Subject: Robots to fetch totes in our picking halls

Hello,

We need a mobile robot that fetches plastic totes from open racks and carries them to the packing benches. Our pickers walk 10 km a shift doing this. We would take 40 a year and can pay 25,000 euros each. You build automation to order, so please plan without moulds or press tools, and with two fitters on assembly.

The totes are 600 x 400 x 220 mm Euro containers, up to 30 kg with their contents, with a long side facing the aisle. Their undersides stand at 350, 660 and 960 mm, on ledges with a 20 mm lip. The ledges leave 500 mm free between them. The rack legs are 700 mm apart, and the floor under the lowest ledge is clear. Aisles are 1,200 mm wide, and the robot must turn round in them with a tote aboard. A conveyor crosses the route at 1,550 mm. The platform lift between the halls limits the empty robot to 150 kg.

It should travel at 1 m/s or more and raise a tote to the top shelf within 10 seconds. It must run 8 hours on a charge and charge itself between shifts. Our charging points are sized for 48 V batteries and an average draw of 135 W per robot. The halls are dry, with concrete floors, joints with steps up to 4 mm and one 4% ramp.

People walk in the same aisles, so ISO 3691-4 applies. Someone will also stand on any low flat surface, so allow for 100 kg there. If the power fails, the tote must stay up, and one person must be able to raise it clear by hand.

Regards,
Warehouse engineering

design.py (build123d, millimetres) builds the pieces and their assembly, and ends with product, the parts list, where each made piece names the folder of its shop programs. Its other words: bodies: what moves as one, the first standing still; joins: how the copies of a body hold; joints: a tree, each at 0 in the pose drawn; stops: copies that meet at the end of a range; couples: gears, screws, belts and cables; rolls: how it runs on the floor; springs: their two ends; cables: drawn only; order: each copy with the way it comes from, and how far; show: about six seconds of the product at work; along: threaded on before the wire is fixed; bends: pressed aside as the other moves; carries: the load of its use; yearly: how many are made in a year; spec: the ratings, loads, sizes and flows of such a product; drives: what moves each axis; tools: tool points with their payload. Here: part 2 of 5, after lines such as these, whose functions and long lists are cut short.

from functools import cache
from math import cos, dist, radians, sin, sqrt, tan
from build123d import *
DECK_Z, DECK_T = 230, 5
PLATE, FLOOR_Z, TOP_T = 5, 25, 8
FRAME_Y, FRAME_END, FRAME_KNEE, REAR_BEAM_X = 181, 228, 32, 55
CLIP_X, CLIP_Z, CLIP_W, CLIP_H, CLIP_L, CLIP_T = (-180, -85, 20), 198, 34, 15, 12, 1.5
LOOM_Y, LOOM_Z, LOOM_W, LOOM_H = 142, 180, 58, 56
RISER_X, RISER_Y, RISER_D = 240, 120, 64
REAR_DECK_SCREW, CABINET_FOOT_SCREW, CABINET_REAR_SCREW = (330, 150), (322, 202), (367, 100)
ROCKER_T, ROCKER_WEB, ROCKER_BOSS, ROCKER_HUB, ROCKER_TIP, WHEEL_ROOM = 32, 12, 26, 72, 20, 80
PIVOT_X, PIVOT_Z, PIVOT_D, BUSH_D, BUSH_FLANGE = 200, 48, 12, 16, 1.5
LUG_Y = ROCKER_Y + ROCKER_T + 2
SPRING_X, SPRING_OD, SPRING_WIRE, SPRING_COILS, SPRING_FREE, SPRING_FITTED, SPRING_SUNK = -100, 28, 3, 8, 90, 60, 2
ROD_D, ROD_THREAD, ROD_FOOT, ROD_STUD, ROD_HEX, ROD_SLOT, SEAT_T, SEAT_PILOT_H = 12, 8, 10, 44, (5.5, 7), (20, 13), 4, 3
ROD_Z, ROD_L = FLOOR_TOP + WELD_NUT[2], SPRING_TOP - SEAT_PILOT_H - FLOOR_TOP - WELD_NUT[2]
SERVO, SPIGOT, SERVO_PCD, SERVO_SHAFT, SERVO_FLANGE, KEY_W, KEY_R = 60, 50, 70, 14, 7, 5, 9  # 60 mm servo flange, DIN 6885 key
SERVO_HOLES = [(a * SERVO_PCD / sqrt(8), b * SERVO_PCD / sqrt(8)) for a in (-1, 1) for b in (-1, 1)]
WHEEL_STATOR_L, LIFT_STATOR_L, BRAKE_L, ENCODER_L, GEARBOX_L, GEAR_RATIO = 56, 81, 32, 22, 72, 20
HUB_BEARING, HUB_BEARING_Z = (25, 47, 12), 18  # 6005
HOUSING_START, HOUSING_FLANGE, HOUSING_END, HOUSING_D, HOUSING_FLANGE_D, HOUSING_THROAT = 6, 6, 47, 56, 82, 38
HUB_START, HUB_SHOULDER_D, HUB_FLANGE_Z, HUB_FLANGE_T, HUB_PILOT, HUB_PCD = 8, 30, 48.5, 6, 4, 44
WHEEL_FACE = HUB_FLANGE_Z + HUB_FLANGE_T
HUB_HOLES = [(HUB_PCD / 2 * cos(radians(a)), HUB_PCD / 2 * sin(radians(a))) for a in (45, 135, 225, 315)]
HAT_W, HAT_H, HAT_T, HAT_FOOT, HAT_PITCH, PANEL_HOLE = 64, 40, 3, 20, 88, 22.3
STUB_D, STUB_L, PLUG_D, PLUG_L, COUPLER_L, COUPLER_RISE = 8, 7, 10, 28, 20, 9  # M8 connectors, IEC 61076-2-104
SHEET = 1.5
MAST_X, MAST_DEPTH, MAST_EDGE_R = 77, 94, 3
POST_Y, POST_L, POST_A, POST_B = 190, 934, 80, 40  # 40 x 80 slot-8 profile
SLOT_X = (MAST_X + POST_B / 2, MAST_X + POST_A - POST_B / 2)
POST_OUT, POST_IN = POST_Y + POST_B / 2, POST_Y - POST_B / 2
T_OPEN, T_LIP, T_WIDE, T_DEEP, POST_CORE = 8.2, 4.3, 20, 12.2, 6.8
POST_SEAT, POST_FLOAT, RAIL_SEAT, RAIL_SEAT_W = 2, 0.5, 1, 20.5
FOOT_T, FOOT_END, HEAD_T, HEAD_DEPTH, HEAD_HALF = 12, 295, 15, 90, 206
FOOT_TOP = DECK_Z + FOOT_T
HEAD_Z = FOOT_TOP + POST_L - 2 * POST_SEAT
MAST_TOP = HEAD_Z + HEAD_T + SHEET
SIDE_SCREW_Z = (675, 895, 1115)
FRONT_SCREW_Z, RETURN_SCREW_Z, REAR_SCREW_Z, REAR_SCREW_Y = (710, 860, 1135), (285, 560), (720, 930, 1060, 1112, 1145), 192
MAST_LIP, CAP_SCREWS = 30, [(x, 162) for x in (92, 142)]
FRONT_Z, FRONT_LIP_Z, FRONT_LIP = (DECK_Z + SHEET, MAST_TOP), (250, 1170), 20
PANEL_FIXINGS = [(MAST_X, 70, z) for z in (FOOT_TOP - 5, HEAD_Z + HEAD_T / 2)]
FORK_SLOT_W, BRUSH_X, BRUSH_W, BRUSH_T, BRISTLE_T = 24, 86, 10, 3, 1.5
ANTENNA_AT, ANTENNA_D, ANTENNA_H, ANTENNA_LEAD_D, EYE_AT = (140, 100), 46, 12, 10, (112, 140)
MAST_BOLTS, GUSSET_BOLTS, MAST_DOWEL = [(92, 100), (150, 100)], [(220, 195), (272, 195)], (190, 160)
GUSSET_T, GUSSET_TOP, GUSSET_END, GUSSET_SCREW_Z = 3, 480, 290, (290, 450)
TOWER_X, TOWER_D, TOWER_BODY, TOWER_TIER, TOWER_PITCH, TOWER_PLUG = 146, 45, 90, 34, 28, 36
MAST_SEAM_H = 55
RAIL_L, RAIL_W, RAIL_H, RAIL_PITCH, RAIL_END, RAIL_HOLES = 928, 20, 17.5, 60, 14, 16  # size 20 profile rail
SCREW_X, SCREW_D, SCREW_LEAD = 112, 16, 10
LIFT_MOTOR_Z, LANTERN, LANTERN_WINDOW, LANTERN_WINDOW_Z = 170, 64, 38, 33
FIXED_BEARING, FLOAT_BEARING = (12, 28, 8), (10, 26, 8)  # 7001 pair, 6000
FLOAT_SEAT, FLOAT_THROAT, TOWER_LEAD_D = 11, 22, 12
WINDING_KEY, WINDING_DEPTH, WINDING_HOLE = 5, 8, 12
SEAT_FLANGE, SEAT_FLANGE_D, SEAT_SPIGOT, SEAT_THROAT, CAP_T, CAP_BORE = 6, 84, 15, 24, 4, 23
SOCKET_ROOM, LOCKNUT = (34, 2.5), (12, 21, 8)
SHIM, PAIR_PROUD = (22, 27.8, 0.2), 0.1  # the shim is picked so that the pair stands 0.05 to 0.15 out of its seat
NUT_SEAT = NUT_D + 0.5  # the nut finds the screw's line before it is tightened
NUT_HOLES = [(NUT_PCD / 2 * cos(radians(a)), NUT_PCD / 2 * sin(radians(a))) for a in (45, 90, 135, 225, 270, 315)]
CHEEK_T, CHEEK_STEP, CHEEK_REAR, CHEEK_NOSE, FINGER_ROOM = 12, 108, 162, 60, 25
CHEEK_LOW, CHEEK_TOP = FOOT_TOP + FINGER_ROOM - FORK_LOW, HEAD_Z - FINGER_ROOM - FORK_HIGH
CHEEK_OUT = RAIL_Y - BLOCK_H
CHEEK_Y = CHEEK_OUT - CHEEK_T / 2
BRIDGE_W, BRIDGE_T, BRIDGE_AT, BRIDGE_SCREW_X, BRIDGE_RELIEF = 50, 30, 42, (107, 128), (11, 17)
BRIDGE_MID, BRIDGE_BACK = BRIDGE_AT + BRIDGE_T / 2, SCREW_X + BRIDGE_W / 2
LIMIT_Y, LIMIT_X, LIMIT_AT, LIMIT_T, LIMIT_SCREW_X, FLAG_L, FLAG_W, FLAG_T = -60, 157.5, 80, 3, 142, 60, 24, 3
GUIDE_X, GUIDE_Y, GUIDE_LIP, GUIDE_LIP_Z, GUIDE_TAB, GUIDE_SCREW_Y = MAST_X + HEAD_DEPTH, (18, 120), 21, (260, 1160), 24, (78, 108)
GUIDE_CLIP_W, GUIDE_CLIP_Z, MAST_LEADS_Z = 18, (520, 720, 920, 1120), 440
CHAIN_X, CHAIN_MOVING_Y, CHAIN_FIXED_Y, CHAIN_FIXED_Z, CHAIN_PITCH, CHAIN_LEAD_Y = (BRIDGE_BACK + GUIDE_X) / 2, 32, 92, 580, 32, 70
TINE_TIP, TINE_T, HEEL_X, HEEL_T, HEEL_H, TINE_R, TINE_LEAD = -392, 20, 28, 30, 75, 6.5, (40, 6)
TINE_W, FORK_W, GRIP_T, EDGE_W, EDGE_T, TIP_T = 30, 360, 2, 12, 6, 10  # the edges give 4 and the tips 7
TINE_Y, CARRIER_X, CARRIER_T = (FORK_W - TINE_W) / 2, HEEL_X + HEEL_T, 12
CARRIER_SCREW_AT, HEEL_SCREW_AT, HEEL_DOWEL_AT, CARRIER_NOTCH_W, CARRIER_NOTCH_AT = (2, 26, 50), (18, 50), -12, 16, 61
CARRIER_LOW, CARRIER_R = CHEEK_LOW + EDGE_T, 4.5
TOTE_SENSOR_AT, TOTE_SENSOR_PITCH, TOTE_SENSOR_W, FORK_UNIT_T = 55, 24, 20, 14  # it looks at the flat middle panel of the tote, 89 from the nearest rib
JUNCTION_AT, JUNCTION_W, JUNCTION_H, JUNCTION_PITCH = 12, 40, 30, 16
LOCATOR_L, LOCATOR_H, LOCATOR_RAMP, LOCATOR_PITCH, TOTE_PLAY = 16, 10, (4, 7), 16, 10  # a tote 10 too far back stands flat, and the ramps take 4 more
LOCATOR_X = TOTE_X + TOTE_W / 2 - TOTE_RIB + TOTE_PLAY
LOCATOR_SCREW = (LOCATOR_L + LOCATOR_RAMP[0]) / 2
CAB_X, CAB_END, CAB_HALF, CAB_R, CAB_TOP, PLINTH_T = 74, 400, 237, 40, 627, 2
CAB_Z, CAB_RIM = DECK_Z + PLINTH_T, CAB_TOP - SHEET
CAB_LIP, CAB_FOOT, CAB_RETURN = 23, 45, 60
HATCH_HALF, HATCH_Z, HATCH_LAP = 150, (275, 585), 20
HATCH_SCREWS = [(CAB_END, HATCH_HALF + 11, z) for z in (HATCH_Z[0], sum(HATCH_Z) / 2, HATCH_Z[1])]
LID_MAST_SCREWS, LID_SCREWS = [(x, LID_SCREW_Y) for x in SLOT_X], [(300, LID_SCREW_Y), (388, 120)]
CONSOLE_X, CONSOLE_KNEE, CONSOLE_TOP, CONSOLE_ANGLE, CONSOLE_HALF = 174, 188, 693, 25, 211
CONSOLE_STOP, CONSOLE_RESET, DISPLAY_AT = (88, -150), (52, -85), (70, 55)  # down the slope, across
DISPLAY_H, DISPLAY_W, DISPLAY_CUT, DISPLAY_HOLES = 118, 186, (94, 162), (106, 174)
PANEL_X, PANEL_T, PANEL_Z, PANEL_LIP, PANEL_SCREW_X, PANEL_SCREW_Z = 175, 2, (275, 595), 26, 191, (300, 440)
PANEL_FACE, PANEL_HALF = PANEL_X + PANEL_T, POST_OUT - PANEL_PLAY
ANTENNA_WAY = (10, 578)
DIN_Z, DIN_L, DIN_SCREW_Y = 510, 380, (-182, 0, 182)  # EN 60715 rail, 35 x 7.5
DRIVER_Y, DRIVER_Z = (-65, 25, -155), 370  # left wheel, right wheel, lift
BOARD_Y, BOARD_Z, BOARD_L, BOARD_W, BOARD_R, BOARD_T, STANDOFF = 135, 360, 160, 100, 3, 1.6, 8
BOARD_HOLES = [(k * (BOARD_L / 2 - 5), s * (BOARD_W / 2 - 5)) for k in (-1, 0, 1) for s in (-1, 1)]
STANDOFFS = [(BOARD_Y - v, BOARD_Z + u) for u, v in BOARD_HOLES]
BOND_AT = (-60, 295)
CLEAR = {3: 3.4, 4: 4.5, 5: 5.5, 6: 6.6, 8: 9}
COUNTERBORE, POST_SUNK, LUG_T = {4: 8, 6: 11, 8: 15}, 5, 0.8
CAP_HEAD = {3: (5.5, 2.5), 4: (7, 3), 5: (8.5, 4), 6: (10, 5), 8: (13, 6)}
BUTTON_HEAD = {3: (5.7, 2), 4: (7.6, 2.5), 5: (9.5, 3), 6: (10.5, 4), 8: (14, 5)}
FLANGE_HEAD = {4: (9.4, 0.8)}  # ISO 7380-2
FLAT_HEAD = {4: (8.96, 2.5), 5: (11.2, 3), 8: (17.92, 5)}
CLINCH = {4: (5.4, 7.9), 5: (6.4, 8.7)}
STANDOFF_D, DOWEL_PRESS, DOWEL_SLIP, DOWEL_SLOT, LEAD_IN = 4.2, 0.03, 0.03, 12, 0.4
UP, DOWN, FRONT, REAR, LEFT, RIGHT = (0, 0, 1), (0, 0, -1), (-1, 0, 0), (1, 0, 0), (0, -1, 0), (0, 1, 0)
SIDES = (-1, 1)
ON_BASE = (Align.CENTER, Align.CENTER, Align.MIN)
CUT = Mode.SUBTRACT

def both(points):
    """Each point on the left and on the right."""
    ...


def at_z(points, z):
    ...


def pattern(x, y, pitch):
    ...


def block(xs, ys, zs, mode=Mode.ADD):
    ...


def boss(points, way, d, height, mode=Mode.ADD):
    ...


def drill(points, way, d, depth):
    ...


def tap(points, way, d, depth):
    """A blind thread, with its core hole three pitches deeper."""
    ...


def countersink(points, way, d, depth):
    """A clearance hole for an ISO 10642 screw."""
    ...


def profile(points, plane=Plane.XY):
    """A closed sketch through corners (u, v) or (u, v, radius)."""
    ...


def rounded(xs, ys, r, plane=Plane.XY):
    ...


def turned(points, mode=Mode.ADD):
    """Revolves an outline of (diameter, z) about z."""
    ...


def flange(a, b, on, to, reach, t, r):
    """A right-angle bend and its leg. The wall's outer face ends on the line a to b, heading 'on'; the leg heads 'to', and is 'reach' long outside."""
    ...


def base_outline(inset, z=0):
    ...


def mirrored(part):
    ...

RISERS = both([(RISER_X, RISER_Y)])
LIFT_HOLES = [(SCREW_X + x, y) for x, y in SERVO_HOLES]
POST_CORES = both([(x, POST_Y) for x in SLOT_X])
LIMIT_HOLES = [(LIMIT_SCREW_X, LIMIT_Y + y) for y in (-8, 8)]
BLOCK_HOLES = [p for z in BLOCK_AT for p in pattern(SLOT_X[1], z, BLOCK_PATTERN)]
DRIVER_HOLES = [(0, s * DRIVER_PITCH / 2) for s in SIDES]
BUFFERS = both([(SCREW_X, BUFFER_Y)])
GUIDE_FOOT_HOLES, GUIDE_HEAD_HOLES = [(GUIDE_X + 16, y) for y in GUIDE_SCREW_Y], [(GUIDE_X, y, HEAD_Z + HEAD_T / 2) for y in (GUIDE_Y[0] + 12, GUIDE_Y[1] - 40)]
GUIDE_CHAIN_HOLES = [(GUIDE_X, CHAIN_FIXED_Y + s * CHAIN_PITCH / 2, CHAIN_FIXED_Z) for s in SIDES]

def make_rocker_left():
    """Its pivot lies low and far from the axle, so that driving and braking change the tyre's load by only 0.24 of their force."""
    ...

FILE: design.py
def make_rocker_right():
    return mirrored(make_rocker_left())


def with_groove(outline, groove):
    """Sinks a groove (diameter, from, to) into the straight run of an outline that passes it."""
    d, *ends = groove
    k = next(k for k, (a, b) in enumerate(zip(outline, outline[1:])) if a[0] == b[0] and abs(a[0] - d) < 3.5 and min(a[1], b[1]) <= min(ends) and max(ends) <= max(a[1], b[1]))
    run, (first, last) = outline[k][0], sorted(ends, reverse=outline[k][1] > outline[k + 1][1])
    return list(dict.fromkeys(outline[:k + 1] + [(run, first), (d, first), (d, last), (run, last)] + outline[k + 1:]))


# Outlines are (diameter, z), each from an end face inward.
SPIGOT_FIT, HUB_SHOULDER_Z, HOUSING_FACE = SPIGOT - 0.03, HUB_BEARING_Z + 2 * HUB_BEARING[2], ROCKER_WEB + HOUSING_FLANGE
HOUSING_BORE, HUB_FIT = HUB_BEARING[1] - 0.02, HUB_BEARING[0] + 0.01  # N7 and k6
HOUSING_OUTSIDE = [(HOUSING_D - 1, HOUSING_END), (HOUSING_D, HOUSING_END - 0.5), (HOUSING_D, HOUSING_FACE), (HOUSING_FLANGE_D, HOUSING_FACE), (HOUSING_FLANGE_D, ROCKER_WEB)]
HOUSING_SPIGOT = [(SPIGOT_FIT - 1, HOUSING_START), (SPIGOT_FIT, HOUSING_START + 0.5), (SPIGOT_FIT, ROCKER_WEB), (HOUSING_FLANGE_D, ROCKER_WEB)]
HOUSING_INSIDE = [(HOUSING_BORE + 1, HOUSING_END), (HOUSING_BORE, HOUSING_END - 0.5), (HOUSING_BORE, HUB_BEARING_Z), (HOUSING_THROAT, HUB_BEARING_Z), (HOUSING_THROAT, HOUSING_START)]
HOUSING_GROOVE = (49.5, HUB_SHOULDER_Z, HUB_SHOULDER_Z + 1.85)  # DIN 472


def make_hub_housing():
    with BuildPart() as p:
        turned(HOUSING_SPIGOT[:-1] + HOUSING_OUTSIDE[::-1] + with_groove(HOUSING_INSIDE, HOUSING_GROOVE))
        drill(at_z(SERVO_HOLES, ROCKER_WEB), UP, CLEAR[5], HOUSING_FLANGE)
    return p.part


HUB_END, HUB_BORE, PILOT_FIT, KEYWAY = WHEEL_FACE + HUB_PILOT, SERVO_SHAFT + 0.03, HUB_SHOULDER_D - 0.04, (KEY_W + 0.04, KEY_R + 0.3)
HUB_JOURNAL = [(HUB_FIT - 1, HUB_START), (HUB_FIT, HUB_START + 0.5), (HUB_FIT, HUB_SHOULDER_Z), (HUB_SHOULDER_D, HUB_SHOULDER_Z),
               (HUB_SHOULDER_D, HUB_FLANGE_Z), (HOUSING_D, HUB_FLANGE_Z), (HOUSING_D, WHEEL_FACE)]
HUB_NOSE = [(PILOT_FIT - 1, HUB_END), (PILOT_FIT, HUB_END - 0.5), (PILOT_FIT, WHEEL_FACE), (HOUSING_D, WHEEL_FACE)]
HUB_INSIDE = [(HUB_BORE + 1, HUB_START), (HUB_BORE, HUB_START + 0.5), (HUB_BORE, HUB_END)]
HUB_GROOVE = (23.9, HUB_BEARING_Z - 1.3, HUB_BEARING_Z)  # DIN 471


def make_wheel_hub():
    with BuildPart() as p:
        turned(with_groove(HUB_JOURNAL, HUB_GROOVE)[:-1] + HUB_NOSE[::-1] + HUB_INSIDE[::-1])
        block((0, KEYWAY[1]), (-KEYWAY[0] / 2, KEYWAY[0] / 2), (HUB_START, HUB_END), CUT)
        drill(at_z(HUB_HOLES, HUB_FLANGE_Z), UP, 6, HUB_FLANGE_T)
    return p.part


PIN_FIT, PIN_GRIP, PIN_HEAD_D, PIN_HEAD_T = PIVOT_D - 0.05, LUG_Y + PLATE - FRAME_Y + 0.8, 18, 3
PIN_SHANK = [(PIN_FIT - 2, -PIN_GRIP - 4.5), (PIN_FIT, -PIN_GRIP - 3.5), (PIN_FIT, 0), (PIN_HEAD_D, 0), (PIN_HEAD_D, PIN_HEAD_T - 0.5)]
PIN_HEAD = [(PIN_HEAD_D - 1, PIN_HEAD_T), (PIN_HEAD_D, PIN_HEAD_T - 0.5)]
PIN_GROOVE = (9, -PIN_GRIP - 1.15, -PIN_GRIP)  # DIN 6799


def make_pivot_pin():
    with BuildPart() as p:
        turned([(0, PIN_SHANK[0][1]), *with_groove(PIN_SHANK, PIN_GROOVE), PIN_HEAD[0], (0, PIN_HEAD_T)])
    return p.part


ROD_TOP, ROD_CORE = ROD_L + ROD_STUD + ROD_HEX[1], 6.4
ROD_LOW_END = [(ROD_THREAD - 2, -ROD_FOOT), (ROD_THREAD, 1 - ROD_FOOT), (ROD_THREAD, 0), (ROD_D - 0.6, 0), (ROD_D, 0.3)]
ROD_TIP = [(ROD_CORE - 1, ROD_TOP), (ROD_CORE, ROD_TOP - 0.5), (ROD_CORE, ROD_L + ROD_STUD)]
ROD_HIGH_END = [(ROD_THREAD, ROD_L + ROD_STUD - 0.8), (ROD_THREAD, ROD_L), (ROD_D - 0.6, ROD_L), (ROD_D, ROD_L - 0.3)]
ROD_RELIEF = (ROD_CORE, -2, 0)


def make_spring_rod():
    """It is driven by its hexagon. Its stud reaches through the free spring, and the nut draws the seat down to the shoulder, which sets the preload."""
    with BuildPart() as p:
        turned([(0, -ROD_FOOT), *with_groove(ROD_LOW_END, ROD_RELIEF), *(ROD_TIP + ROD_HIGH_END)[::-1], (0, ROD_TOP)])
        with BuildSketch(Plane.XY.offset(ROD_TOP)):
            Circle(ROD_D / 2)
            RegularPolygon(ROD_HEX[0] / 2, 6, major_radius=False, mode=CUT)
        extrude(amount=-ROD_HEX[1], mode=CUT)
    return p.part


SEAT_BORE, SEAT_D, SEAT_PILOT = ROD_THREAD + 0.2, SPRING_OD, SPRING_OD - 2 * SPRING_WIRE - 0.5
SPRING_SEAT_UNDER = [(SEAT_PILOT - 1, -SEAT_PILOT_H), (SEAT_PILOT, 0.5 - SEAT_PILOT_H), (SEAT_PILOT, 0), (SEAT_D, 0), (SEAT_D, SEAT_T)]


def make_spring_seat():
    with BuildPart() as p:
        turned([(SEAT_BORE, SPRING_SEAT_UNDER[0][1]), *SPRING_SEAT_UNDER, (SEAT_BORE, SEAT_T)])
    return p.part


def make_wheel_spring():
    """The room that the coil takes as fitted: 6.6 N/mm and 198 N, which with the drive's weight is 340 N at the tyre."""
    with BuildPart() as p:
        boss([(0, 0, 0)], UP, SPRING_OD, SPRING_FITTED)
        drill([(0, 0, 0)], UP, SPRING_OD - 2 * SPRING_WIRE, SPRING_FITTED)
    return p.part


# ================================================================ Mast

def post_section():
    """The outline and the centre void of the slot-8 profile."""
    a, b, o, w = POST_A / 2, POST_B / 2, T_OPEN / 2, T_WIDE / 2
    slot = [(-o, 0), (-o, T_LIP), (-w, T_LIP), (-w, 6.7), (-4.5, T_DEEP), (4.5, T_DEEP), (w, 6.7), (w, T_LIP), (o, T_LIP), (o, 0)]
    half = [(-a + 1.5, -b), *[(c + u, -b + v) for c in (-b, b) for u, v in slot], (a - 1.5, -b), (a, -b + 1.5), *[(a - v, u) for u, v in slot], (a, b - 1.5)]
    void = [(-7, -17), (7, -17), (7, -12), (13, -6), (13, 6), (7, 12)]
    return half + [(-x, -y) for x, y in half], void + [(-x, -y) for x, y in void]


RAIL_SEAT_X = (POST_B / 2 + RAIL_W / 2 - RAIL_SEAT_W, POST_B / 2 + RAIL_W / 2)


def make_mast_post():
    outline, void = post_section()
    cores = [(s * POST_B / 2, 0) for s in SIDES]
    with BuildPart() as p:
        extrude(profile(outline), amount=POST_L)
        extrude(profile(void), amount=POST_L, mode=CUT)
        drill(at_z(cores, 0), UP, POST_CORE, POST_L)
        drill(at_z(cores, 0), UP, 8, 22)
        drill(at_z(cores, POST_L), DOWN, 8, 22)
        block(RAIL_SEAT_X, (POST_B / 2 - RAIL_SEAT, POST_B / 2), (0, POST_L), CUT)  # the rail lies against the rear shoulder of its seat
    return p.part


def post_seat(s, z):
    """A post stands against the rear wall of its seat. The left one is the datum, against the inner wall too; the right one shifts to suit the carriage."""
    corner, out = (MAST_X + POST_A, s * (POST_IN - (POST_FLOAT if s > 0 else 0))), s * (POST_OUT + POST_B / 2)
    with BuildSketch() as seat:
        add(profile([(MAST_X - POST_B / 2, corner[1]), corner, (corner[0], out), (MAST_X - POST_B / 2, out)]))
        with Locations((corner[0] - 2, corner[1] + s * 2)):
            Circle(4.5)
    return Plane.XY.offset(z) * seat.sketch


def make_mast_foot():
    with BuildPart() as p:
        extrude(rounded((MAST_X, FOOT_END), (-POST_OUT, POST_OUT), 3), amount=FOOT_T)
        extrude(rounded((180, 275), (-65, 65), 12), amount=FOOT_T, mode=CUT)
        drill(at_z(RISERS, 0), UP, RISER_D, FOOT_T)
        drill([(SCREW_X, 0, 0)], UP, SPIGOT, FOOT_T)
        chamfer([e for e in p.edges().filter_by(GeomType.CIRCLE).group_by(Axis.Z)[-1] if abs(2 * e.radius - SPIGOT) < 0.01], LEAD_IN)
        drill(at_z(LIFT_HOLES, 0), UP, CLEAR[5], FOOT_T)
        drill(at_z(both(MAST_BOLTS + GUSSET_BOLTS), 0), UP, CLEAR[8], FOOT_T)
        drill([(MAST_DOWEL[0], -MAST_DOWEL[1], 0)], UP, 8 + DOWEL_SLIP, FOOT_T)
        with BuildSketch():  # the second dowel only keeps the mast from turning
            with Locations(MAST_DOWEL):
                SlotOverall(DOWEL_SLOT, 8 + DOWEL_SLIP, rotation=90)
        extrude(amount=FOOT_T, mode=CUT)
        chamfer([e for e in p.edges().group_by(Axis.Z)[0] if dist((e.center().X, abs(e.center().Y)), MAST_DOWEL) < DOWEL_SLOT], LEAD_IN)
        drill(at_z(BUFFERS, 0), UP, 8, FOOT_T)
        drill(at_z(LIMIT_HOLES, 0), UP, 5, FOOT_T)
        drill(at_z(GUIDE_FOOT_HOLES, 0), UP, 4, FOOT_T)
        tap(both([(*PANEL_FIXINGS[0][:2], PANEL_FIXINGS[0][2] - DECK_Z)]), REAR, 4, 9)
        for s in SIDES:
            extrude(post_seat(s, FOOT_T), amount=-POST_SEAT, mode=CUT)
        drill(at_z(POST_CORES, 0), UP, CLEAR[8], FOOT_T)
        drill(at_z(POST_CORES, 0), UP, COUNTERBORE[8], POST_SUNK)
    return p.part


def make_crosspiece():
    with BuildPart() as p:
        extrude(rounded((MAST_X, MAST_X + HEAD_DEPTH), (-HEAD_HALF, HEAD_HALF), 3), amount=HEAD_T)
        drill([(SCREW_X, 0, 0)], UP, FLOAT_BEARING[1], FLOAT_SEAT)
        drill([(SCREW_X, 0, 0)], UP, FLOAT_THROAT, HEAD_T)
        chamfer([e for e in p.edges().filter_by(GeomType.CIRCLE).group_by(Axis.Z)[0] if e.radius > 10], LEAD_IN)
        drill([(TOWER_X, 0, 0)], UP, TOWER_LEAD_D, HEAD_T)
        drill(at_z(both([(TOWER_X, TOWER_PITCH / 2)]), 0), UP, CLEAR[4], HEAD_T)
        drill(at_z(both([ANTENNA_AT]), 0), UP, ANTENNA_LEAD_D, HEAD_T)
        drill(at_z(BUFFERS + both([EYE_AT]), 0), UP, 8, HEAD_T)  # two eye bolts lift the mast, or the whole robot
        tap(both([(*PANEL_FIXINGS[1][:2], PANEL_FIXINGS[1][2] - HEAD_Z)]), REAR, 4, 9)
        tap([(x, y, z - HEAD_Z) for x, y, z in GUIDE_HEAD_HOLES], FRONT, 4, 9)
        for s in SIDES:
            extrude(post_seat(s, 0), amount=POST_SEAT, mode=CUT)
        drill(at_z(LIMIT_HOLES, 0), UP, 5, HEAD_T)
        drill(at_z(both(CAP_SCREWS), 0), UP, 4, HEAD_T)
        drill(at_z(POST_CORES, HEAD_T), DOWN, CLEAR[8], HEAD_T)
        drill(at_z(POST_CORES, HEAD_T), DOWN, COUNTERBORE[8], POST_SUNK)
    return p.part


@cache
def make_gusset_left():
    t, y = GUSSET_T, -POST_OUT - GUSSET_T
    root, start = FOOT_TOP + 2 * t, GUSSET_BOLTS[0][0] - 16
    outline = [(MAST_X + 3, root), (GUSSET_END, root), (GUSSET_END, root + 30, 10), (PANEL_SCREW_X + 12, GUSSET_TOP, 15), (MAST_X + 3, GUSSET_TOP, 5)]
    with BuildPart() as p:
        extrude(profile(outline, Plane.XZ.offset(POST_OUT)), amount=t)
        block((MAST_X + 3, start), (y, -POST_OUT), (root, root + 2), CUT)
        flange((start, y, root), (GUSSET_END, y, root), DOWN, RIGHT, 38, t, t)
        drill([(x, y, z) for x in SLOT_X for z in GUSSET_SCREW_Z], RIGHT, CLEAR[8], t)
        drill([(PANEL_SCREW_X, y, z) for z in PANEL_SCREW_Z], RIGHT, CLEAR[5], t)
        drill([(x, -v, FOOT_TOP) for x, v in GUSSET_BOLTS], UP, CLEAR[8], t)
    return p.part


def make_gusset_right():
    return mirrored(make_gusset_left())


def make_motor_lantern():
    """Holds the lift servo in line with the screw; a key reaches the coupling through its windows."""
    height, half = DECK_Z - LIFT_MOTOR_Z, LANTERN / 2
    with BuildPart() as p:
        block((-half, half), (-half, half), (0, height))
        drill([(0, 0, 0)], UP, SPIGOT, height)
        chamfer([e for e in p.edges().filter_by(GeomType.CIRCLE) if e.radius > 20], LEAD_IN)
        drill([(-half, 0, LANTERN_WINDOW_Z)], REAR, LANTERN_WINDOW, LANTERN)
        tap(at_z(SERVO_HOLES, 0), UP, 5, 12)
        tap(at_z(SERVO_HOLES, height), DOWN, 5, 12)
    return p.part


SEAT_TOP, SEAT_FLOOR = SEAT_FLANGE - PAIR_PROUD, SEAT_FLANGE - 2 * FIXED_BEARING[2] - SHIM[2]  # the pair stands proud, so that the cap clamps the outer rings
SEAT_OUTSIDE = [(SPIGOT_FIT - 1, -SEAT_SPIGOT), (SPIGOT_FIT, 0.5 - SEAT_SPIGOT), (SPIGOT_FIT, 0), (SEAT_FLANGE_D, 0), (SEAT_FLANGE_D, SEAT_TOP)]
SEAT_INSIDE = [(FIXED_BEARING[1] + 1, SEAT_TOP), (FIXED_BEARING[1], SEAT_TOP - 0.5), (FIXED_BEARING[1], SEAT_FLOOR), (SEAT_THROAT, SEAT_FLOOR), (SEAT_THROAT, -SEAT_SPIGOT)]


def make_bearing_seat():
    with BuildPart() as p:
        turned(SEAT_OUTSIDE + SEAT_INSIDE)
        drill([(0, 0, -SEAT_SPIGOT)], UP, *SOCKET_ROOM)  # lets a socket onto the locknut
        block((-LANTERN / 2, LANTERN / 2), (-LANTERN / 2, LANTERN / 2), (-SEAT_SPIGOT, SEAT_TOP), Mode.INTERSECT)
        drill(at_z(SERVO_HOLES, 0), UP, CLEAR[5], SEAT_FLANGE)
    return p.part


def make_bearing_cap():
    with BuildPart() as p:
        extrude(rounded((-LANTERN / 2, LANTERN / 2), (-LANTERN / 2, LANTERN / 2), 8), amount=CAP_T)
        drill([(0, 0, 0)], UP, CAP_BORE, CAP_T)
        drill(at_z(SERVO_HOLES, 0), UP, CLEAR[5], CAP_T)
    return p.part


def make_limit_bracket():
    """Stands on the mast foot or hangs from the crosspiece; its slot sets the sensor's height."""
    t = LIMIT_T
    with BuildPart() as p:
        extrude(profile([(-15, 2 * t), (15, 2 * t), (15, LIMIT_AT + 22, 3), (-15, LIMIT_AT + 22, 3)], Plane.YZ), amount=t)
        flange((t, -15, 2 * t), (t, 15, 2 * t), DOWN, FRONT, 28, t, t)
        with BuildSketch(Plane.YZ):
            with Locations((0, LIMIT_AT)):
                SlotOverall(30, CLEAR[3], rotation=90)
        extrude(amount=t, mode=CUT)
        drill([(x - LIMIT_X, y - LIMIT_Y, 0) for x, y in LIMIT_HOLES], UP, CLEAR[5], t)
    return p.part


def make_chain_guide():
    """A channel from the foot to the crosspiece; the drag chain stands in it, and the leads from the mast's top are clipped to its side."""
    t, back = SHEET, GUIDE_X + SHEET
    web = (GUIDE_Y[0] + 2 * t, GUIDE_Y[1] - 2 * t)
    with BuildPart() as p:
        block((GUIDE_X, back), web, (FOOT_TOP + 2 * t, HEAD_Z + HEAD_T - 1))
        for s, y in zip(SIDES, web):
            flange((back, y, GUIDE_LIP_Z[0]), (back, y, GUIDE_LIP_Z[1]), (0, s, 0), FRONT, GUIDE_LIP, t, t)
        flange((GUIDE_X, web[0], FOOT_TOP + 2 * t), (GUIDE_X, web[1], FOOT_TOP + 2 * t), DOWN, REAR, GUIDE_TAB, t, t)
        drill(at_z(GUIDE_FOOT_HOLES, FOOT_TOP), UP, CLEAR[4], t)
        drill(GUIDE_HEAD_HOLES, REAR, CLEAR[4], t)
        drill(GUIDE_CHAIN_HOLES, REAR, CLINCH[4][0], t)
        drill([(GUIDE_X, CHAIN_LEAD_Y, MAST_LEADS_Z)], REAR, 20, t)
    return p.part


def make_mast_front():
    """The panel between the fork's slots; its folded edges make it a channel."""
    t = SHEET
    flat = CHEEK_Y - FORK_SLOT_W / 2 - 2 * t
    with BuildPart() as p:
        block((-t, 0), (-flat, flat), FRONT_Z)
        for s in SIDES:
            flange((-t, s * flat, FRONT_LIP_Z[0]), (-t, s * flat, FRONT_LIP_Z[1]), (0, s, 0), REAR, FRONT_LIP, t, t)
        drill(both([(0, y, z) for _, y, z in PANEL_FIXINGS]), FRONT, CLEAR[4], t)
    return p.part


def make_mast_jamb():
    """The strip outside a slot, on its post; turned over, it serves the other side."""
    t, edge = SHEET, CHEEK_Y + FORK_SLOT_W / 2 + 2 * SHEET
    with BuildPart() as p:
        block((-t, 0), (edge, POST_OUT + t), FRONT_Z)
        flange((-t, edge, FRONT_LIP_Z[0]), (-t, edge, FRONT_LIP_Z[1]), LEFT, REAR, FRONT_LIP, t, t)
        drill([(0, POST_Y, z) for z in FRONT_SCREW_Z + RETURN_SCREW_Z], FRONT, CLEAR[5], t)
    return p.part


@cache
def make_mast_side_left():
    t, r = SHEET, MAST_EDGE_R
    y, back, low, high = -POST_OUT - t, MAST_X + MAST_DEPTH - r - t, CAB_TOP + r + t, MAST_TOP - r - t
    with BuildPart() as p:
        block((MAST_X, back), (y, -POST_OUT), (low, high))
        flange((MAST_X, y, high), (back - 1, y, high), UP, RIGHT, MAST_LIP, t, r)
        flange((back, y, low + 1), (back, y, high - 1), REAR, RIGHT, MAST_LIP, t, r)
        flange((MAST_X, -POST_OUT, low), (back - 1, -POST_OUT, low), DOWN, LEFT, CAB_HALF - 3 - POST_OUT, t, r)
        block((MAST_X, MAST_X + t), (y, 0), (MAST_TOP - MAST_SEAM_H, MAST_TOP), CUT)  # the seam to the jamb is open at the top
        drill([(x, y, z) for x in SLOT_X for z in SIDE_SCREW_Z], RIGHT, CLEAR[5], t)
        drill([(x, -v, CAB_TOP) for x, v in LID_MAST_SCREWS], UP, CLEAR[4], t)
        drill([(MAST_X + MAST_DEPTH, -REAR_SCREW_Y, z) for z in REAR_SCREW_Z], FRONT, CLINCH[4][0], t)
    return p.part


def make_mast_side_right():
    return mirrored(make_mast_side_left())


def make_mast_back():
    with BuildPart() as p:
        extrude(rounded((-POST_OUT + 2, POST_OUT - 2), (CAB_TOP + 1, MAST_TOP), 2, Plane.YZ), amount=SHEET)
        drill(both([(0, REAR_SCREW_Y, z) for z in REAR_SCREW_Z]), REAR, CLEAR[4], SHEET)
    return p.part


def make_mast_cap():
    half = POST_OUT + SHEET - MAST_LIP - 0.5
    with BuildPart() as p:
        extrude(rounded((MAST_X + 0.5, MAST_X + MAST_DEPTH - 0.5), (-half, half), 1), amount=SHEET)
        drill(at_z(both(CAP_SCREWS + [(TOWER_X, TOWER_PITCH / 2)]), 0), UP, CLEAR[4], SHEET)
        drill([(TOWER_X, 0, 0)], UP, TOWER_LEAD_D, SHEET)
        drill([(SCREW_X, 0, 0)], UP, WINDING_HOLE, SHEET)  # a key winds the fork up through here
        drill(at_z(both([ANTENNA_AT]), 0), UP, ANTENNA_LEAD_D, SHEET)
        drill(at_z(both([EYE_AT]), 0), UP, CLEAR[8], SHEET)
    return p.part


# ================================================================ Carriage and fork; z = 0 is the top of the pads on the tines

def make_carriage_cheek():
    """It stops 25 short of the foot and of the crosspiece, so that a finger in the mast's slot keeps its room. The fork's leads pass over its nose."""
    nose, step = CARRIER_X + CARRIER_T, CHEEK_STEP - 12
    outline = [(nose, CHEEK_LOW), (CHEEK_REAR, CHEEK_LOW, 3), (CHEEK_REAR, CHEEK_TOP, 3), (CHEEK_STEP, CHEEK_TOP, 3), (CHEEK_STEP, BRIDGE_AT + BRIDGE_T, 7), (step, CHEEK_NOSE, 7), (nose, CHEEK_NOSE)]
    with BuildPart() as p:
        extrude(profile(outline, Plane.XZ), amount=CHEEK_T / 2, both=True)
        drill([(x, CHEEK_T / 2, z) for x, z in BLOCK_HOLES], LEFT, CLEAR[5], CHEEK_T)
        drill([(x, CHEEK_T / 2, BRIDGE_MID) for x in BRIDGE_SCREW_X], LEFT, CLEAR[8], CHEEK_T)
        tap([(nose, 0, z) for z in CARRIER_SCREW_AT], REAR, 6, 13)
    return p.part


def bridge_relief(s):
    """Room for a folded edge of the mast's front."""
    x, y = BRIDGE_RELIEF[0] - BRIDGE_W / 2, s * (CHEEK_OUT - CHEEK_T - BRIDGE_RELIEF[1])
    return rounded((x - 24, x), (y, y + s * 30), 8)

def make_nut_bridge():
    half = CHEEK_OUT - CHEEK_T
    with BuildPart() as p:
        block((-BRIDGE_W / 2, BRIDGE_W / 2), (-half, half), (0, BRIDGE_T))
        drill([(0, 0, 0)], UP, NUT_SEAT, BRIDGE_T)
        chamfer(p.edges().filter_by(GeomType.CIRCLE).sort_by(Axis.Z)[0], LEAD_IN)
        for s in SIDES:
            extrude(bridge_relief(s), amount=BRIDGE_T, mode=CUT)
        tap(at_z(NUT_HOLES, 0), UP, 5, 12)
        for s in SIDES:
            tap([(x - SCREW_X, s * half, BRIDGE_T / 2) for x in BRIDGE_SCREW_X], (0, -s, 0), 8, 16)
        tap([(BRIDGE_W / 2, LIMIT_Y, BRIDGE_T / 2 + k * 7) for k in SIDES], FRONT, 4, 9)
        tap([(BRIDGE_W / 2, CHAIN_MOVING_Y + k * CHAIN_PITCH / 2, BRIDGE_T / 2) for k in SIDES], FRONT, 4, 8)
    return p.part


def make_limit_flag():
    with BuildPart() as p:
        extrude(rounded((-FLAG_W / 2, FLAG_W / 2), (-FLAG_L / 2, FLAG_L / 2), 2, Plane.YZ), amount=FLAG_T)
        countersink([(FLAG_T, 0, k * 7) for k in SIDES], FRONT, 4, FLAG_T)
    return p.part


def make_fork_carrier():
    """Between the tines its lower edge is raised, and stays as far above the slots' ends as the cheeks do."""
    half = [(FORK_W / 2 - TINE_W + 1, CARRIER_LOW, CARRIER_R), (FORK_W / 2 - TINE_W + 1, -TINE_T, 2), (FORK_W / 2, -TINE_T, 2), (FORK_W / 2, HEEL_H, 2)]
    with BuildPart() as p:
        extrude(profile(half + [(-y, z, r) for y, z, r in reversed(half)], Plane.YZ), amount=CARRIER_T)
        notch = (CHEEK_Y - CARRIER_NOTCH_W / 2, CHEEK_Y + CARRIER_NOTCH_W / 2)
        extrude(rounded(notch, (CARRIER_NOTCH_AT, 2 * HEEL_H), CARRIER_R, Plane.YZ), amount=CARRIER_T, mode=CUT)  # the leads are laid in with their plugs on
        drill(both([(0, CHEEK_Y, z) for z in CARRIER_SCREW_AT]), REAR, CLEAR[6], CARRIER_T)
        drill(both([(0, CHEEK_Y, z) for z in CARRIER_SCREW_AT]), REAR, COUNTERBORE[6], 7)
        drill(both([(0, TINE_Y, z) for z in HEEL_SCREW_AT]), REAR, 8, CARRIER_T)
        drill(both([(0, TINE_Y, HEEL_DOWEL_AT)]), REAR, 6 - DOWEL_PRESS, CARRIER_T)
        drill([(0, 0, TOTE_SENSOR_AT + s * TOTE_SENSOR_PITCH / 2) for s in SIDES] + both([(0, JUNCTION_PITCH / 2, JUNCTION_AT)]), REAR, 3, CARRIER_T)
    return p.part


TINE_NOSE = [(TINE_TIP, -GRIP_T), (TINE_TIP, TINE_LEAD[1] - TINE_T, 3), (TINE_TIP + TINE_LEAD[0], -TINE_T)]


def make_fork_tine():
    """With its switching tip it ends 12 behind the bumper's face."""
    outline = [*TINE_NOSE, (CARRIER_X, -TINE_T), (CARRIER_X, HEEL_H), (HEEL_X, HEEL_H, 2), (HEEL_X, -GRIP_T, TINE_R)]
    with BuildPart() as p:
        extrude(profile(outline, Plane.XZ), amount=TINE_W / 2, both=True)
        countersink([(HEEL_X, 0, z) for z in HEEL_SCREW_AT], REAR, 8, HEEL_T)
        drill([(CARRIER_X, 0, HEEL_DOWEL_AT)], FRONT, 6 + DOWEL_SLIP, 12)
        tap(at_z(both([(LOCATOR_X + LOCATOR_SCREW, LOCATOR_PITCH / 2)]), -GRIP_T), DOWN, 4, 8)
    return p.part


def make_tote_locator():
    """The tote's back stop. x = 0 is the face toward the tote; its ramp is steep enough to push the tote along on the rubber."""
    run, rise = LOCATOR_RAMP
    with BuildPart() as p:
        extrude(profile([(0, 0), (LOCATOR_L, 0), (LOCATOR_L, LOCATOR_H, 1), (run, LOCATOR_H), (0, LOCATOR_H - rise)], Plane.XZ), amount=TINE_W / 2, both=True)
        countersink(both([(LOCATOR_SCREW, LOCATOR_PITCH / 2, LOCATOR_H)]), DOWN, 4, LOCATOR_H)
    return p.part


def make_tine_pad():
    """With a friction of 0.8 it holds the tote every way, in the hardest stop and on a 10 degree tilt."""
    with BuildPart() as p:
        extrude(rounded((TINE_TIP + 1, LOCATOR_X - 0.5), (1 - TINE_W / 2, TINE_W / 2 - 1), 2), amount=-GRIP_T)
    return p.part


# ================================================================ Cabinet and console

def cabinet_outline(inset, z):
    x, y, r = CAB_END - inset, CAB_HALF - inset, CAB_R - inset
    return profile([(CAB_X + inset, -y, 2 * SHEET - inset), (x, -y, r), (x, y, r), (CAB_X + inset, y, 2 * SHEET - inset)], Plane.XY.offset(z))


def make_plinth():
    with BuildPart() as p:
        extrude(base_outline(0.5), amount=PLINTH_T)
        split(bisect_by=Plane.YZ.offset(CAB_X), keep=Keep.TOP)
        extrude(rounded((0, FOOT_END + 2), (-POST_OUT - 5, POST_OUT + 5), 4), amount=PLINTH_T, mode=CUT)
        drill(at_z(both([CABINET_FOOT_SCREW, CABINET_REAR_SCREW]), 0), UP, CLEAR[6], PLINTH_T)
    return p.part


def make_cabinet_shell():
    """A band with plain edges, so that it passes the rolls; its rim and foot are welded in."""
    t = SHEET
    with BuildPart() as p:
        extrude(cabinet_outline(0, CAB_Z), amount=CAB_RIM - CAB_Z)
        extrude(cabinet_outline(t, CAB_Z), amount=CAB_RIM - CAB_Z, mode=CUT)
        block((CAB_X, CAB_X + t), (CAB_RETURN - CAB_HALF, CAB_HALF - CAB_RETURN), (CAB_Z, CAB_RIM), CUT)
        drill(both([(CAB_X, POST_Y, z) for z in RETURN_SCREW_Z]), REAR, CLEAR[6], t)
        extrude(rounded((-HATCH_HALF, HATCH_HALF), HATCH_Z, 15, Plane.YZ.offset(CAB_END)), amount=-t, mode=CUT)
        drill(both(HATCH_SCREWS), FRONT, CLINCH[4][0], t)
    return p.part


def shell_ledge(start, width):
    """A flat horseshoe that fits inside the shell."""
    extrude(cabinet_outline(SHEET, 0), amount=SHEET)
    extrude(rounded((0, CAB_END - width), (width - CAB_HALF, CAB_HALF - width), 15), amount=SHEET, mode=CUT)
    split(bisect_by=Plane.YZ.offset(start), keep=Keep.TOP)


def make_shell_rim():
    """Carries the lid."""
    with BuildPart() as p:
        shell_ledge(CAB_X + 9, CAB_LIP)
        drill(at_z(both(LID_MAST_SCREWS + LID_SCREWS), 0), UP, CLINCH[4][0], SHEET)
    return p.part


def make_shell_foot():
    """Is screwed down on the plinth."""
    with BuildPart() as p:
        shell_ledge(FOOT_END + 7, CAB_FOOT)
        drill(at_z(both([CABINET_FOOT_SCREW]), 0), UP, CLEAR[6], SHEET)
        drill(at_z(both([CABINET_REAR_SCREW]), 0), UP, CLEAR[5], SHEET)
    return p.part


def make_service_hatch():
    """Opens on the breaker, the service socket, the drivers, the board and the console's underside."""
    half = HATCH_HALF + HATCH_LAP
    with BuildPart() as p:
        extrude(rounded((-half, half), (HATCH_Z[0] - HATCH_LAP, HATCH_Z[1] + HATCH_LAP), 10, Plane.YZ), amount=SHEET)
        drill([(0, y, z) for _, y, z in both(HATCH_SCREWS)], REAR, CLEAR[4], SHEET)
        with BuildSketch(Plane.YZ):  # air comes in low and leaves high
            with Locations((0, HATCH_Z[0] + 35), (0, HATCH_Z[1] - 35)), GridLocations(70, 14, 4, 4):
                SlotOverall(56, 5)
        extrude(amount=SHEET, mode=CUT)
    return p.part


def make_cabinet_lid():
    mast, opening = POST_OUT + 0.5, CONSOLE_HALF - 10
    with BuildPart() as p:
        extrude(cabinet_outline(0, 0), amount=SHEET)
        block((CAB_X, MAST_X + 0.5), (-mast - 2, mast + 2), (0, SHEET), CUT)
        block((CAB_X, MAST_X + POST_A + 2), (-mast, mast), (0, SHEET), CUT)
        extrude(rounded((CAB_X, 312), (-opening, opening), 8), amount=SHEET, mode=CUT)
        drill(at_z(both(LID_MAST_SCREWS + LID_SCREWS), 0), UP, CLEAR[4], SHEET)
    return p.part


def make_console():
    """Built on its sloping face: x runs down the slope from the knee. Its foot is TIG-welded to the lid."""
    t, a = SHEET, radians(CONSOLE_ANGLE)
    flat, knee, shelf = CONSOLE_HALF - 2 * t, 2 * t * tan(a / 2), CONSOLE_KNEE - CONSOLE_X
    drop = CONSOLE_TOP - CAB_TOP

    def on_slope(x, z):
        return x * cos(a) - z * sin(a), x * sin(a) + z * cos(a)

    toe, cheek_end = (drop - t * cos(a)) / sin(a), (drop - 6 * cos(a)) / sin(a)
    top = [(toe, 0), (0, 0, 2 * t), on_slope(-shelf, 0), on_slope(-shelf, -t), (-t * tan(a / 2), -t, t), (toe, -t)]
    cheek = [(knee + 2, -2 * t), (cheek_end, -2 * t), (cheek_end, -6), on_slope(-shelf, -drop), on_slope(-shelf, -t), (-t * tan(a / 2), -t), (knee, -t), (knee, -2 * t - 1), (knee + 2, -2 * t - 1)]
    with BuildPart() as p:
        extrude(profile(top, Plane.XZ), amount=flat, both=True)
        for s in SIDES:
            flange((knee + 2, s * flat, 0), (cheek_end, s * flat, 0), (0, s, 0), DOWN, 2 * t + 1, t, t)
            extrude(profile(cheek, Plane.XZ.offset(-s * CONSOLE_HALF)), amount=t, dir=(0, -s, 0))
        drill(at_z([CONSOLE_STOP, CONSOLE_RESET], 0), DOWN, PANEL_HOLE, t)
        (u, v), (h, w) = DISPLAY_AT, DISPLAY_CUT
        extrude(rounded((u - h / 2, u + h / 2), (v - w / 2, v + w / 2), 2), amount=-t, mode=CUT)
        drill(at_z(pattern(u, v, DISPLAY_HOLES), 0), DOWN, CLEAR[3], t)
    return p.part


PANEL_M4 = [(y + v, DRIVER_Z) for y in DRIVER_Y for _, v in DRIVER_HOLES] + [BOND_AT]
PANEL_LEADS = [(-110, 295), (5, MAST_LEADS_Z), (CHAIN_LEAD_Y, MAST_LEADS_Z), ANTENNA_WAY]


def make_electrical_plate():
    t = PANEL_T
    flat = PANEL_HALF - 2 * t
    with BuildPart() as p:
        block((0, t), (-flat, flat), PANEL_Z)
        for s in SIDES:
            flange((0, s * flat, PANEL_Z[0]), (0, s * flat, PANEL_Z[1]), (0, s, 0), REAR, PANEL_LIP, t, t)
            drill([(PANEL_SCREW_X - PANEL_X, s * PANEL_HALF, z) for z in PANEL_SCREW_Z], (0, -s, 0), CLINCH[5][0], t)
        drill([(0, y, DIN_Z) for y in DIN_SCREW_Y], REAR, CLINCH[5][0], t)
        drill([(0, y, z) for y, z in PANEL_M4], REAR, CLINCH[4][0], t)
        drill([(0, y, z) for y, z in STANDOFFS], REAR, STANDOFF_D, t)
        drill([(0, y, z) for y, z in PANEL_LEADS], REAR, 20, t)
    return p.part


def make_io_board():
    with BuildPart() as p:
        extrude(rounded((-BOARD_L / 2, BOARD_L / 2), (-BOARD_W / 2, BOARD_W / 2), BOARD_R), amount=BOARD_T)
        drill(at_z(BOARD_HOLES, 0), UP, 3.2, BOARD_T)
    return p.part


# ================================================================ Bought: fasteners and bearings

def key_socket(z, flats, depth):
    with BuildSketch() as s:
        RegularPolygon(flats / 2, 6, major_radius=False)
    extrude(Plane.XY.offset(z) * s.sketch, amount=-depth, mode=CUT)


def make_screw(name):
    """'Cap screw M5x20', 'Button screw M5x12', 'Flange screw M4x8' or 'Countersunk screw M5x12'."""
    d, length = map(int, name.rpartition(" M")[2].split("x"))
    shank = [(d, 0.12 * d - length), (0.76 * d, -length), (0, -length)]
    with BuildPart() as p:
        if name.startswith("Cap"):
            head, key = CAP_HEAD[d]
            turned([(0, d), (head - 0.2 * d, d), (head, 0.9 * d), (head, 0), (d, 0), *shank])
            key_socket(d, key, 0.55 * d)
        elif name.startswith("Button"):
            head, key = BUTTON_HEAD[d]
            turned([(0, 0.55 * d), (0.72 * head, 0.55 * d, 0.6 * d), (head, 0.08 * d), (head, 0), (d, 0), *shank])
            key_socket(0.55 * d, key, 0.36 * d)
        elif name.startswith("Flange"):
            (head, key), (rim, t) = BUTTON_HEAD[d], FLANGE_HEAD[d]
            turned([(0, 0.55 * d), (0.55 * head, 0.55 * d, 0.4 * d), (0.92 * head, t), (rim, t), (rim, 0), (d, 0), *shank])
            key_socket(0.55 * d, key, 0.36 * d)
        else:
            head, key = FLAT_HEAD[d]
            turned([(0, 0), (head, 0), (d, (d - head) / 2), *shank])
            key_socket(0, key, 0.44 * d)
    return p.part


def make_nut(d, flats, height):
    with BuildPart() as p:
        with BuildSketch():
            RegularPolygon(flats / 2, 6, major_radius=False)
            Circle(d / 2, mode=CUT)
        extrude(amount=height)
    return p.part


def make_lock_nut(d, flats, body, height):
    """ISO 7040, with its nylon collar."""
    with BuildPart() as p:
        add(make_nut(d, flats, body))
        turned([(d, body), (0.94 * flats, body), (0.8 * flats, height), (d, height)])
    return p.part


def make_screw_locknut():
    """Four slots take the socket; a nylon ring grips the thread."""
    d, outside, height = LOCKNUT
    with BuildPart() as p:
        turned([(d, 0), (outside - 4, 0), (outside - 3, 3), (outside, 3), (outside, height), (d, height)])
        with PolarLocations(outside / 2, 4):
            Box(3, 3, height, align=ON_BASE, mode=CUT)
    return p.part


def make_ring(bore, outside, height, start=0):
    with BuildPart() as p:
        turned([(bore, start), (outside, start), (outside, start + height), (bore, start + height)])
    return p.part


def make_circlip(bore, outside, t, gap):
    with BuildPart() as p:
        add(make_ring(bore, outside, t))
        block((0, outside), (-gap / 2, gap / 2), (0, t), CUT)
    return p.part


def make_clinch_nut(d):
    shank, body = CLINCH[d]
    with BuildPart() as p:
        turned([(d, -0.9), (shank, -0.9), (shank, 0), (body, 0), (body, 2), (d, 2)])
    return p.part


def make_slot_nut(d):
    """z = 0 is the profile's face; x runs along the slot."""
    half = [(3.9, -1.3), (3.9, -T_LIP), (6.8, -T_LIP), (6.8, -8.5), (4, -11.3)]
    with BuildPart() as p:
        extrude(profile(half + [(-u, v) for u, v in reversed(half)], Plane.YZ), amount=11, both=True)
        drill([(0, 0, 0)], DOWN, d, T_DEEP)
    return p.part


def make_dowel(d, length):
    with BuildPart() as p:
        turned([(0, 0), (0.8 * d, 0), (d, 0.1 * d), (d, length - 0.1 * d), (0.8 * d, length), (0, length)])
    return p.part


def make_inner_ring(size):
    bore, outside, width = size
    return make_ring(bore, bore + 0.32 * (outside - bore), width)


def make_outer_ring(size):
    """With its balls and seals."""
    bore, outside, width = size
    race, lip = bore + 0.32 * (outside - bore) + 0.1, outside - 0.3 * (outside - bore)
    with BuildPart() as p:
        turned([(race, 0.3), (lip, 0.3), (lip, 0), (outside, 0), (outside, width), (lip, width), (lip, width - 0.3), (race, width - 0.3)])
    return p.part


def make_pivot_bush():
    with BuildPart() as p:
        turned([(PIVOT_D, -12), (BUSH_D + 0.04, -12), (BUSH_D + 0.04, 0), (22, 0), (22, BUSH_FLANGE), (PIVOT_D, BUSH_FLANGE)])
    return p.part


def make_grommet(bore, hole, grip):
    """Its waist is squeezed in the hole, and its second lip springs out behind it."""
    waist = hole + 0.2
    with BuildPart() as p:
        turned([(bore, -grip - 2), (hole, -grip - 2), (hole + 3.5, -grip), (waist, -grip), (waist, 0), (hole + 6, 0), (hole + 6, 2), (bore, 2)])
    return p.part


def make_winding_cap():
    """A blind grommet that a fingernail lifts."""
    d, under = WINDING_HOLE, -SHEET - 1.2
    with BuildPart() as p:
        turned([(0, under), (d, under), (d + 2, -SHEET), (d + 0.2, -SHEET), (d + 0.2, 0), (d + 4, 0), (d + 4, 1.5, 1), (0, 1.5)])
    return p.part


def make_lead_coupler():
    """The pin half of a connector, on the short lead of a lamp or bumper; its holder sticks on at +x."""
    with BuildPart() as p:
        boss([(0, 0, 0)], DOWN, PLUG_D, COUPLER_L)
        block((0, COUPLER_RISE), (-7, 7), (2 - COUPLER_L, -4))
        boss([(0, 0, 0)], UP, STUB_D, STUB_L)
    return p.part


def make_lead_plug():
    """The loom's half, with its coupling nut; z = 0 is the nut's mouth."""
    with BuildPart() as p:
        turned([(0, STUB_L + 1), (STUB_D, STUB_L + 1), (STUB_D, 0), (PLUG_D, 0), (PLUG_D, 10), (9, 10), (9, 21), (6, PLUG_L), (0, PLUG_L)])
    return p.part


def make_loom_clip(width):
    """A saddle with a latched top; x runs along the leads."""
    with BuildPart() as p:
        block((-CLIP_L / 2, CLIP_L / 2), (-width / 2, width / 2), (0, CLIP_T))
        extrude(rounded((-width / 2, width / 2), (0, CLIP_H), 1, Plane.YZ), amount=2.5, both=True)
        extrude(rounded((CLIP_T - width / 2, width / 2 - CLIP_T), (CLIP_T, CLIP_H - CLIP_T), 1, Plane.YZ), amount=2.5, both=True, mode=CUT)
    return p.part


def make_edge_guard():
    w, h = LOOM_W / 2, LOOM_H / 2
    with BuildPart() as p:
        extrude(rounded((-w - 3, w + 3), (-h - 3, h + 3), 11, Plane.YZ), amount=-1)
        extrude(rounded((-w - 0.1, w + 0.1), (-h - 0.1, h + 0.1), 8, Plane.YZ), amount=PLATE)
        extrude(rounded((-w - 0.6, w + 0.6), (-h - 0.6, h + 0.6), 8, Plane.YZ.offset(PLATE)), amount=1)  # bead
        extrude(rounded((1 - w, w - 1), (1 - h, h - 1), 7, Plane.YZ.offset(-1)), amount=PLATE + 2, mode=CUT)
    return p.part


# ================================================================ Bought: drives

def servo_body(z0, z1):
    """The 60 mm frame, with its corners relieved for the flange screws."""
    h, c = SERVO / 2, 19.5
    quarter = [(h, c), (c, c, 4), (c, h)]
    points = [(x * a - y * b, x * b + y * a, *r) for a, b in ((1, 0), (0, 1), (-1, 0), (0, -1)) for x, y, *r in quarter]
    extrude(profile(points, Plane.XY.offset(z0)), amount=z1 - z0)


def make_servo_stator(length):
    with BuildPart() as p:
        extrude(rounded((-SERVO / 2, SERVO / 2), (-SERVO / 2, SERVO / 2), 4), amount=-SERVO_FLANGE)
        servo_body(-length, -SERVO_FLANGE)
        boss([(0, 0, 0)], UP, SPIGOT - 0.03, 3)
        block((-12, 12), (SERVO / 2, SERVO / 2 + 14), (-length + 2, -length + 20))  # keyed power plug
        drill([(0, 0, 3)], DOWN, SERVO_SHAFT + 0.06, length + 3)
        drill([(0, 0, -12)], DOWN, 31, length - 18)
        drill(at_z(SERVO_HOLES, 0), DOWN, CLEAR[5], SERVO_FLANGE)
    return p.part


def make_servo_brake():
    with BuildPart() as p:
        servo_body(-BRAKE_L, 0)
        block((-8, 8), (SERVO / 2, SERVO / 2 + 14), (-22, -10))  # keyed brake plug
        drill([(0, 0, 0)], DOWN, 10.5, BRAKE_L)
        drill([(0, 0, -5.7)], DOWN, 44, 4.6)
    return p.part


def make_servo_encoder():
    with BuildPart() as p:
        servo_body(-ENCODER_L, 0)
        block((-10, 10), (SERVO / 2, SERVO / 2 + 14), (-18, -4))  # keyed encoder plug
        drill([(0, 0, 0)], DOWN, 34, ENCODER_L - 4)
    return p.part


def make_servo_rotor(length):
    """Shaft and key, magnets, brake disc and code disc."""
    end = -length - BRAKE_L
    with BuildPart() as p:
        turned([(0, 30), (SERVO_SHAFT - 1, 30), (SERVO_SHAFT, 29.5), (SERVO_SHAFT, -12.1), (30, -12.1), (30, 6.1 - length), (SERVO_SHAFT, 6.1 - length), (SERVO_SHAFT, 0.5 - length), (10, 0.5 - length),
                (10, -length - 6), (42, -length - 6), (42, -length - 10), (10, -length - 10), (10, end - 8), (30, end - 8), (30, end - 9), (0, end - 9)])
        block((0, KEY_R), (-KEY_W / 2, KEY_W / 2), (8, 28))
    return p.part


def keyed_bore(z0, z1, d=SERVO_SHAFT, key=KEY_W, reach=KEY_R):
    drill([(0, 0, z0)], UP, d, z1 - z0)
    block((0, reach + 0.3), (-key / 2, key / 2), (z0, z1), CUT)


def make_gearbox_case():
    square = (-SERVO / 2, SERVO / 2)
    with BuildPart() as p:
        extrude(rounded(square, square, 4), amount=-16)
        boss([(0, 0, 3)], DOWN, SPIGOT - 0.03, 4)
        boss([(0, 0, 0)], DOWN, SERVO - 1, GEARBOX_L)
        extrude(rounded(square, square, 4, Plane.XY.offset(-GEARBOX_L)), amount=20)
        turned([(0, 3), (SERVO_SHAFT + 0.06, 3), (SERVO_SHAFT + 0.06, -14), (45, -14), (45, -46), (26.06, -46), (26.06, 4 - GEARBOX_L), (SPIGOT, 4 - GEARBOX_L), (SPIGOT, -GEARBOX_L), (0, -GEARBOX_L)], CUT)
        drill(at_z(SERVO_HOLES, 0), DOWN, 5, 14)
        drill(at_z(SERVO_HOLES, -GEARBOX_L), UP, 5, 12)
    return p.part


def make_gearbox_output():
    with BuildPart() as p:
        turned([(0, 34), (SERVO_SHAFT - 1, 34), (SERVO_SHAFT, 33.5), (SERVO_SHAFT, -14.1), (44, -14.1), (44, -34), (0, -34)])
        block((0, KEY_R), (-KEY_W / 2, KEY_W / 2), (10, 32))
    return p.part


def make_gearbox_input():
    with BuildPart() as p:
        turned([(0, -34.1), (40, -34.1), (40, -45.9), (26, -45.9), (26, 5 - GEARBOX_L), (0, 5 - GEARBOX_L)])
        keyed_bore(5 - GEARBOX_L, 31 - GEARBOX_L)
    return p.part
